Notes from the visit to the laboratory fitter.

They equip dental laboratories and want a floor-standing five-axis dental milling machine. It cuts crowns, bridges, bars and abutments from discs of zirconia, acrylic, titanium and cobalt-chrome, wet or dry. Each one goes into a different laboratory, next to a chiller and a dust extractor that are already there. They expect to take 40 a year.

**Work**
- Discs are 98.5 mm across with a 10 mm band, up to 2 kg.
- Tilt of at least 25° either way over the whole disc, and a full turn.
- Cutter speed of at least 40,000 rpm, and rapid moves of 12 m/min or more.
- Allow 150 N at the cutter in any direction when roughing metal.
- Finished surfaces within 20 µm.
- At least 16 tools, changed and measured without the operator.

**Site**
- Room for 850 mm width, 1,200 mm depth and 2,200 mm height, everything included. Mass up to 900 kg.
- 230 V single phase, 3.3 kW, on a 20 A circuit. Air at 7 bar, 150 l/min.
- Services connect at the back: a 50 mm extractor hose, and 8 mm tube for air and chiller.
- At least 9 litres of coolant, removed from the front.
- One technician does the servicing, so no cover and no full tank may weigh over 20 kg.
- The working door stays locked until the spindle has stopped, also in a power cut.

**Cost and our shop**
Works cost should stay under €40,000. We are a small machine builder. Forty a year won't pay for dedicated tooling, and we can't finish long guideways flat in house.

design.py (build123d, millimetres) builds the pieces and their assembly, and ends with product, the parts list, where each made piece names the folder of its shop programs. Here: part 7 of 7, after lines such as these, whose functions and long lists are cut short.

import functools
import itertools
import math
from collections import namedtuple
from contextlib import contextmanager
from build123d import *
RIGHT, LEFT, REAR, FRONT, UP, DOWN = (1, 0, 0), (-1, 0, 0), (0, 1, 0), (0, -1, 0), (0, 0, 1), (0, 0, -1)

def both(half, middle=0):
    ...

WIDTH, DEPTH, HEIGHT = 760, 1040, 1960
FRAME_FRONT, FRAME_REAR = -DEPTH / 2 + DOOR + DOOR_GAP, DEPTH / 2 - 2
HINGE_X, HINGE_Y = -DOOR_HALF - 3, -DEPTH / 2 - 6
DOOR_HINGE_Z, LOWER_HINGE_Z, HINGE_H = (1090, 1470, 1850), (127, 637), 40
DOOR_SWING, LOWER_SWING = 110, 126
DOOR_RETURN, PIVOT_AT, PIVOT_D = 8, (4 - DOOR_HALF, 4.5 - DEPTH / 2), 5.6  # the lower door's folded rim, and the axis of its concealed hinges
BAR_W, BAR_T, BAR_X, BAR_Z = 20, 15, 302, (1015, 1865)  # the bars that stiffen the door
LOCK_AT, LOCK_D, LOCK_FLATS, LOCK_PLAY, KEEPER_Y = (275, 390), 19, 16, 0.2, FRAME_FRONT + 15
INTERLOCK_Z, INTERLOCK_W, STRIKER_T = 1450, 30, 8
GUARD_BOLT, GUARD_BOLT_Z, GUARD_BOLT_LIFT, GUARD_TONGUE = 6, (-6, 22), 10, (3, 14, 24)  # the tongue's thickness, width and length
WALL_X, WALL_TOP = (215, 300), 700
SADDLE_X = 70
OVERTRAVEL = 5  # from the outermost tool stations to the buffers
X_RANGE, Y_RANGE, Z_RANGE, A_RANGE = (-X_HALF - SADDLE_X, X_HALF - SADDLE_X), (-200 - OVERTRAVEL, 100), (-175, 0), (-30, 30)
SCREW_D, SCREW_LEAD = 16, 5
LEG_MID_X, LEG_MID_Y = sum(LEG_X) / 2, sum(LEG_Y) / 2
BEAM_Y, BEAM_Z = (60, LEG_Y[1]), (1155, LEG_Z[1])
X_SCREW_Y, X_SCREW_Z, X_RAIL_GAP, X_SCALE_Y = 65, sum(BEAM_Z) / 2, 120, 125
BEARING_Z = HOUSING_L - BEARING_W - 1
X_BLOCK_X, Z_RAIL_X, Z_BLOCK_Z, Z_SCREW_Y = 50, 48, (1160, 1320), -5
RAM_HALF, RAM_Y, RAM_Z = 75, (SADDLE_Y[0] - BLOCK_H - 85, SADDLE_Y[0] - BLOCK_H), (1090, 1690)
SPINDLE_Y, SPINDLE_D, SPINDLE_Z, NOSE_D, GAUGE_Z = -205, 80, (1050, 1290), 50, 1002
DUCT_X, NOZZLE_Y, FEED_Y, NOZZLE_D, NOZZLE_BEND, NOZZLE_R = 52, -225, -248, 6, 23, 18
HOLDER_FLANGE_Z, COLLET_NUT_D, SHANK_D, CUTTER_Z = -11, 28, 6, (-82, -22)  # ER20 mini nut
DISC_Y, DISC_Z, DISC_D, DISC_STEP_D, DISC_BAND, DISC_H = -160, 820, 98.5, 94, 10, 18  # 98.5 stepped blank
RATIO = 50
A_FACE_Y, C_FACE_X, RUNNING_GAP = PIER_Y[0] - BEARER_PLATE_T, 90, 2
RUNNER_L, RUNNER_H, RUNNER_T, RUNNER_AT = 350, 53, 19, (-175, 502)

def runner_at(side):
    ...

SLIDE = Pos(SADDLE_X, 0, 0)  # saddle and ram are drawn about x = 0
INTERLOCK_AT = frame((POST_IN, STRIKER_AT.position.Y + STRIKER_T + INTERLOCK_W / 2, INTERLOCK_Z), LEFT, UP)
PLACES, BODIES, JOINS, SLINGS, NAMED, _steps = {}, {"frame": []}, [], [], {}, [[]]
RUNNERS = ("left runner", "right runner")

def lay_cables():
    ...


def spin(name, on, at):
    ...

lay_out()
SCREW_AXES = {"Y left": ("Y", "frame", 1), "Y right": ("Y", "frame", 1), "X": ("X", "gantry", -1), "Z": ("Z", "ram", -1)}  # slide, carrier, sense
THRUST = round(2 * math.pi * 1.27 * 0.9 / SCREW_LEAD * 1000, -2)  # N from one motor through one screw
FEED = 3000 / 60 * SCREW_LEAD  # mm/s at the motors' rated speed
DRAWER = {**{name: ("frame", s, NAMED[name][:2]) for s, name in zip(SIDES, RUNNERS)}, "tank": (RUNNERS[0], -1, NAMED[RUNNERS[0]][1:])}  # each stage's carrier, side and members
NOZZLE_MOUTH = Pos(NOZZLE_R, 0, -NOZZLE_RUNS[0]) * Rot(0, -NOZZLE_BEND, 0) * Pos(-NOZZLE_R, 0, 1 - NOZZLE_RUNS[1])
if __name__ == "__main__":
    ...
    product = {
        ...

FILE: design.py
        "joints": [
            {"name": "Y", "type": "slide", "on": "frame", "moves": "gantry", "at": [0, LEG_MID_Y, WALL_TOP], "axis": REAR, "range": Y_RANGE},
            {"name": "X", "type": "slide", "on": "gantry", "moves": "saddle", "at": [SADDLE_X, BEAM_Y[0], X_SCREW_Z], "axis": RIGHT, "range": X_RANGE},
            {"name": "Z", "type": "slide", "on": "saddle", "moves": "ram", "at": [SADDLE_X, RAM_Y[1], X_SCREW_Z], "axis": UP, "range": Z_RANGE},
            spin("spindle", "ram", SLIDE * Pos(0, SPINDLE_Y, SPINDLE_Z[0])),
            {"name": "A", "type": "hinge", "on": "frame", "moves": "cradle", "at": [0, A_FACE_Y, DISC_Z], "axis": REAR, "range": A_RANGE},  # the controller keeps the tool clear of the right arm
            {"name": "C", "type": "hinge", "on": "cradle", "moves": "holder", "at": [C_FACE_X, DISC_Y, DISC_Z], "axis": RIGHT, "range": [-180, 180]},
            *[spin(f"{axis} screw", on, NAMED[axis]["at"] * Pos(0, 0, BEARING_Z)) for axis, (_, on, _) in SCREW_AXES.items()],
            spin("A rotor", "frame", NAMED["A"]["motor_at"]),
            spin("C rotor", "cradle", NAMED["C"]["motor_at"]),
            {"name": "guard bolt", "type": "slide", "on": "frame", "moves": "guard bolt", "at": [BAR_X, INTERLOCK_AT.position.Y, INTERLOCK_Z], "axis": UP, "range": [0, GUARD_BOLT_LIFT]},
            {"name": "door", "type": "hinge", "on": "frame", "moves": "door", "at": [HINGE_X, HINGE_Y, DOOR_HINGE_Z[1]], "axis": DOWN, "range": [0, DOOR_SWING], "holds_by": "hand", "after": {"guard bolt": GUARD_BOLT_LIFT}},
            {"name": "lower door", "type": "hinge", "on": "frame", "moves": "lower door", "at": [*PIVOT_AT, LOCK_AT[1]], "axis": DOWN, "range": [0, LOWER_SWING], "holds_by": "hand", "after": {"latch": 90}},
            {"name": "latch", "type": "hinge", "on": "lower door", "moves": "latch", "at": [LOCK_AT[0], FRAME_FRONT, LOCK_AT[1]], "axis": REAR, "range": [0, 90], "holds_by": ["Lock-1", "Lock cam-1"]},
            *[{"name": name, "type": "slide", "on": on, "moves": name, "at": list(runner_at(side).position), "axis": FRONT, "range": [0, RUNNER_L / 2], "holds_by": members,
               "after": {"latch": 90, "lower door": 100, **dict.fromkeys(RUNNERS[:k], RUNNER_L / 2)}} for k, (name, (on, side, members)) in enumerate(DRAWER.items())],
        ],
        "stops": [
            {"joint": "Y", "at": Y_RANGE[0], "between": [NAMED["Y stop", 0], NAMED["Y end", 0]]},
            {"joint": "Y", "at": Y_RANGE[1], "between": [NAMED["Y stop", 1], NAMED["Y end", 1]]},
            {"joint": "X", "at": X_RANGE[0], "between": [NAMED["cheek", -1, Z_BLOCK_Z[0]], NAMED["X stop", -1]]},
            {"joint": "X", "at": X_RANGE[1], "between": [NAMED["cheek", 1, Z_BLOCK_Z[0]], NAMED["X stop", 1]]},
            {"joint": "Z", "at": Z_RANGE[0], "between": [NAMED["Z high"], NAMED["Z low"]]},
            {"joint": "Z", "at": Z_RANGE[1], "between": [NAMED["Z top"], "Granite saddle-1"]},
            {"joint": "door", "at": 0, "between": ["Striker-1", "Interlock-1"]},
            {"joint": "door", "at": DOOR_SWING, "between": ["Hinge flap-1", "Hinge leaf-1"]},
            {"joint": "lower door", "at": LOWER_SWING, "between": ["Lower door-1", "Pivot leaf-1"]},
            {"joint": "lower door", "at": 0, "between": ["Lower door-1", "Seal strip-1"]},
            *[{"joint": "guard bolt", "at": at, "between": NAMED["guard"]} for at in (0, GUARD_BOLT_LIFT)],
            *[{"joint": name, "at": at, "between": members} for name, (_, _, members) in DRAWER.items() for at in (0, RUNNER_L / 2)],
        ],
        "couples": [
            *[{"follows": f"{axis} screw", "drive": slide, "ratio": sense * 360 / SCREW_LEAD, "between": [NAMED[axis]["screw"], NAMED[axis]["nut"]], "unit": True} for axis, (slide, _, sense) in SCREW_AXES.items()],
            *[{"follows": f"{axis} rotor", "drive": axis, "ratio": -RATIO, "between": NAMED[axis]["gears"], "unit": True} for axis in "AC"],
        ],
        "drives": [
            *[{"joint": slide, "by": NAMED[axis]["motor"], "rated": THRUST, "peak": 3 * THRUST, "speed": FEED, "brake": slide == "Z"} for axis, (slide, _, _) in SCREW_AXES.items()],
            {"joint": "A", "by": NAMED["A"]["motor"], "rated": 55, "peak": 150, "speed": 300, "brake": True},
            {"joint": "C", "by": NAMED["C"]["motor"], "rated": 28, "peak": 80, "speed": 300, "brake": True},
            {"joint": "spindle", "by": NAMED["spindle"], "rated": 0.4, "peak": 0.5, "speed": 300000},
            {"joint": "guard bolt", "by": NAMED["guard"], "rated": 5, "peak": 15, "speed": 100},
        ],
        "tools": [{"on": "Disc holder-1", "at": [0, DISC_Y, DISC_Z], "payload_kg": 2}, {"on": "Spindle shaft-1", "at": [SADDLE_X, SPINDLE_Y, GAUGE_Z + CUTTER_Z[0]], "payload_kg": 0.3}],
        "slings": SLINGS,  # round bellows, which fold between their cuffs and are never taut
        # 230 V, 3.3 kW, up to 19 A from the mains lead, in cable 3 x 2.5 as far as the inverter: main switch, C20 breaker with residual-current trip, filter, then the contactor and terminals to six servo drives (2.8 A, 9 A peak,
        #   cable 4 x 1.0, with a brake pair on Z, A and C) and the spindle inverter (12 A, cable 4 x 1.5). Drives 1 to 6 feed Y left, X, Z, A, C and Y right, each with its encoder cable.
        # 24 V, 10 A from the power supply: controller, computer and screen, safety relay, standstill monitor, fan, three brakes (0.3 A each), and the output board,
        #   which switches pump (2 A), three valves, the door's solenoid and the lamp.
        # 5 V from the controller: four read heads and two ring encoders. Its inputs take eight limit switches (two in series on each screw), tool setter, coolant level and air pressure.
        # The stop button and the guard lock's two channels open the safety relay. At once it breaks the +24 V of pump, blast and tool release, and orders the controller to stop:
        #   the axes brake under power and each drive closes its brake. After 0.5 s it breaks the brakes' +24 V as well. After 5 s, when the inverter has braked the spindle (4 s),
        #   it drops the contactor and the torque-off inputs of all six drives and the inverter. So Z, A and C are held before their torque goes.
        # The door's bolt is locked by its spring, also without power. Its solenoid and the tool release valve are fed through the standstill monitor, which reads the spindle's own voltage.
        # Air at 7 bar from the filter-regulator to the valve bank: tool release with taper blast; through the 1 bar regulator, sealing air for the spindle and the X and Z scales (40 l/min);
        #   through the throttle, the right nozzle (70 l/min). No hose enters the control box. The chiller and the extractor stand outside.
        "cables": lay_cables(),
        "order": _steps[0],
        "show": [
            {"move": {"X": -70, "Y": 45, "spindle": 720}, "seconds": 1},
            {"move": {"Z": -91, "spindle": 1440}, "seconds": 0.8},
            {"move": {"A": 20, "X": -90, "Y": 65, "Z": -83, "spindle": 2160}, "seconds": 0.8},
            {"move": {"A": -20, "C": 15, "X": -55, "Y": 25, "Z": -87, "spindle": 3240}, "seconds": 1.2},
            {"move": {"Z": -OVERTRAVEL, "spindle": 3600}, "seconds": 0.6},
            {"move": {"A": 0, "C": 180, "X": -130, "Y": -160}, "seconds": 1.4},
            {"move": {"guard bolt": GUARD_BOLT_LIFT}, "seconds": 0.2},
            {"move": {"door": 100}, "seconds": 0.7},
        ],
        "spec": {"size": [WIDTH, DEPTH, HEIGHT], "grams": 800000, "volts": 230, "watts": 3300,
                 "flows": [{"of": medium, "bar": bar, "bore": 2.5, "in": [SADDLE_X + x, FEED_Y, RAM_Z[0] + 16], "out": list((at * NOZZLE_MOUTH).position)}
                           for medium, bar, x, at in zip(("water", "air"), (3, 0.5), both(DUCT_X), PLACES["Nozzle"])]},
    }
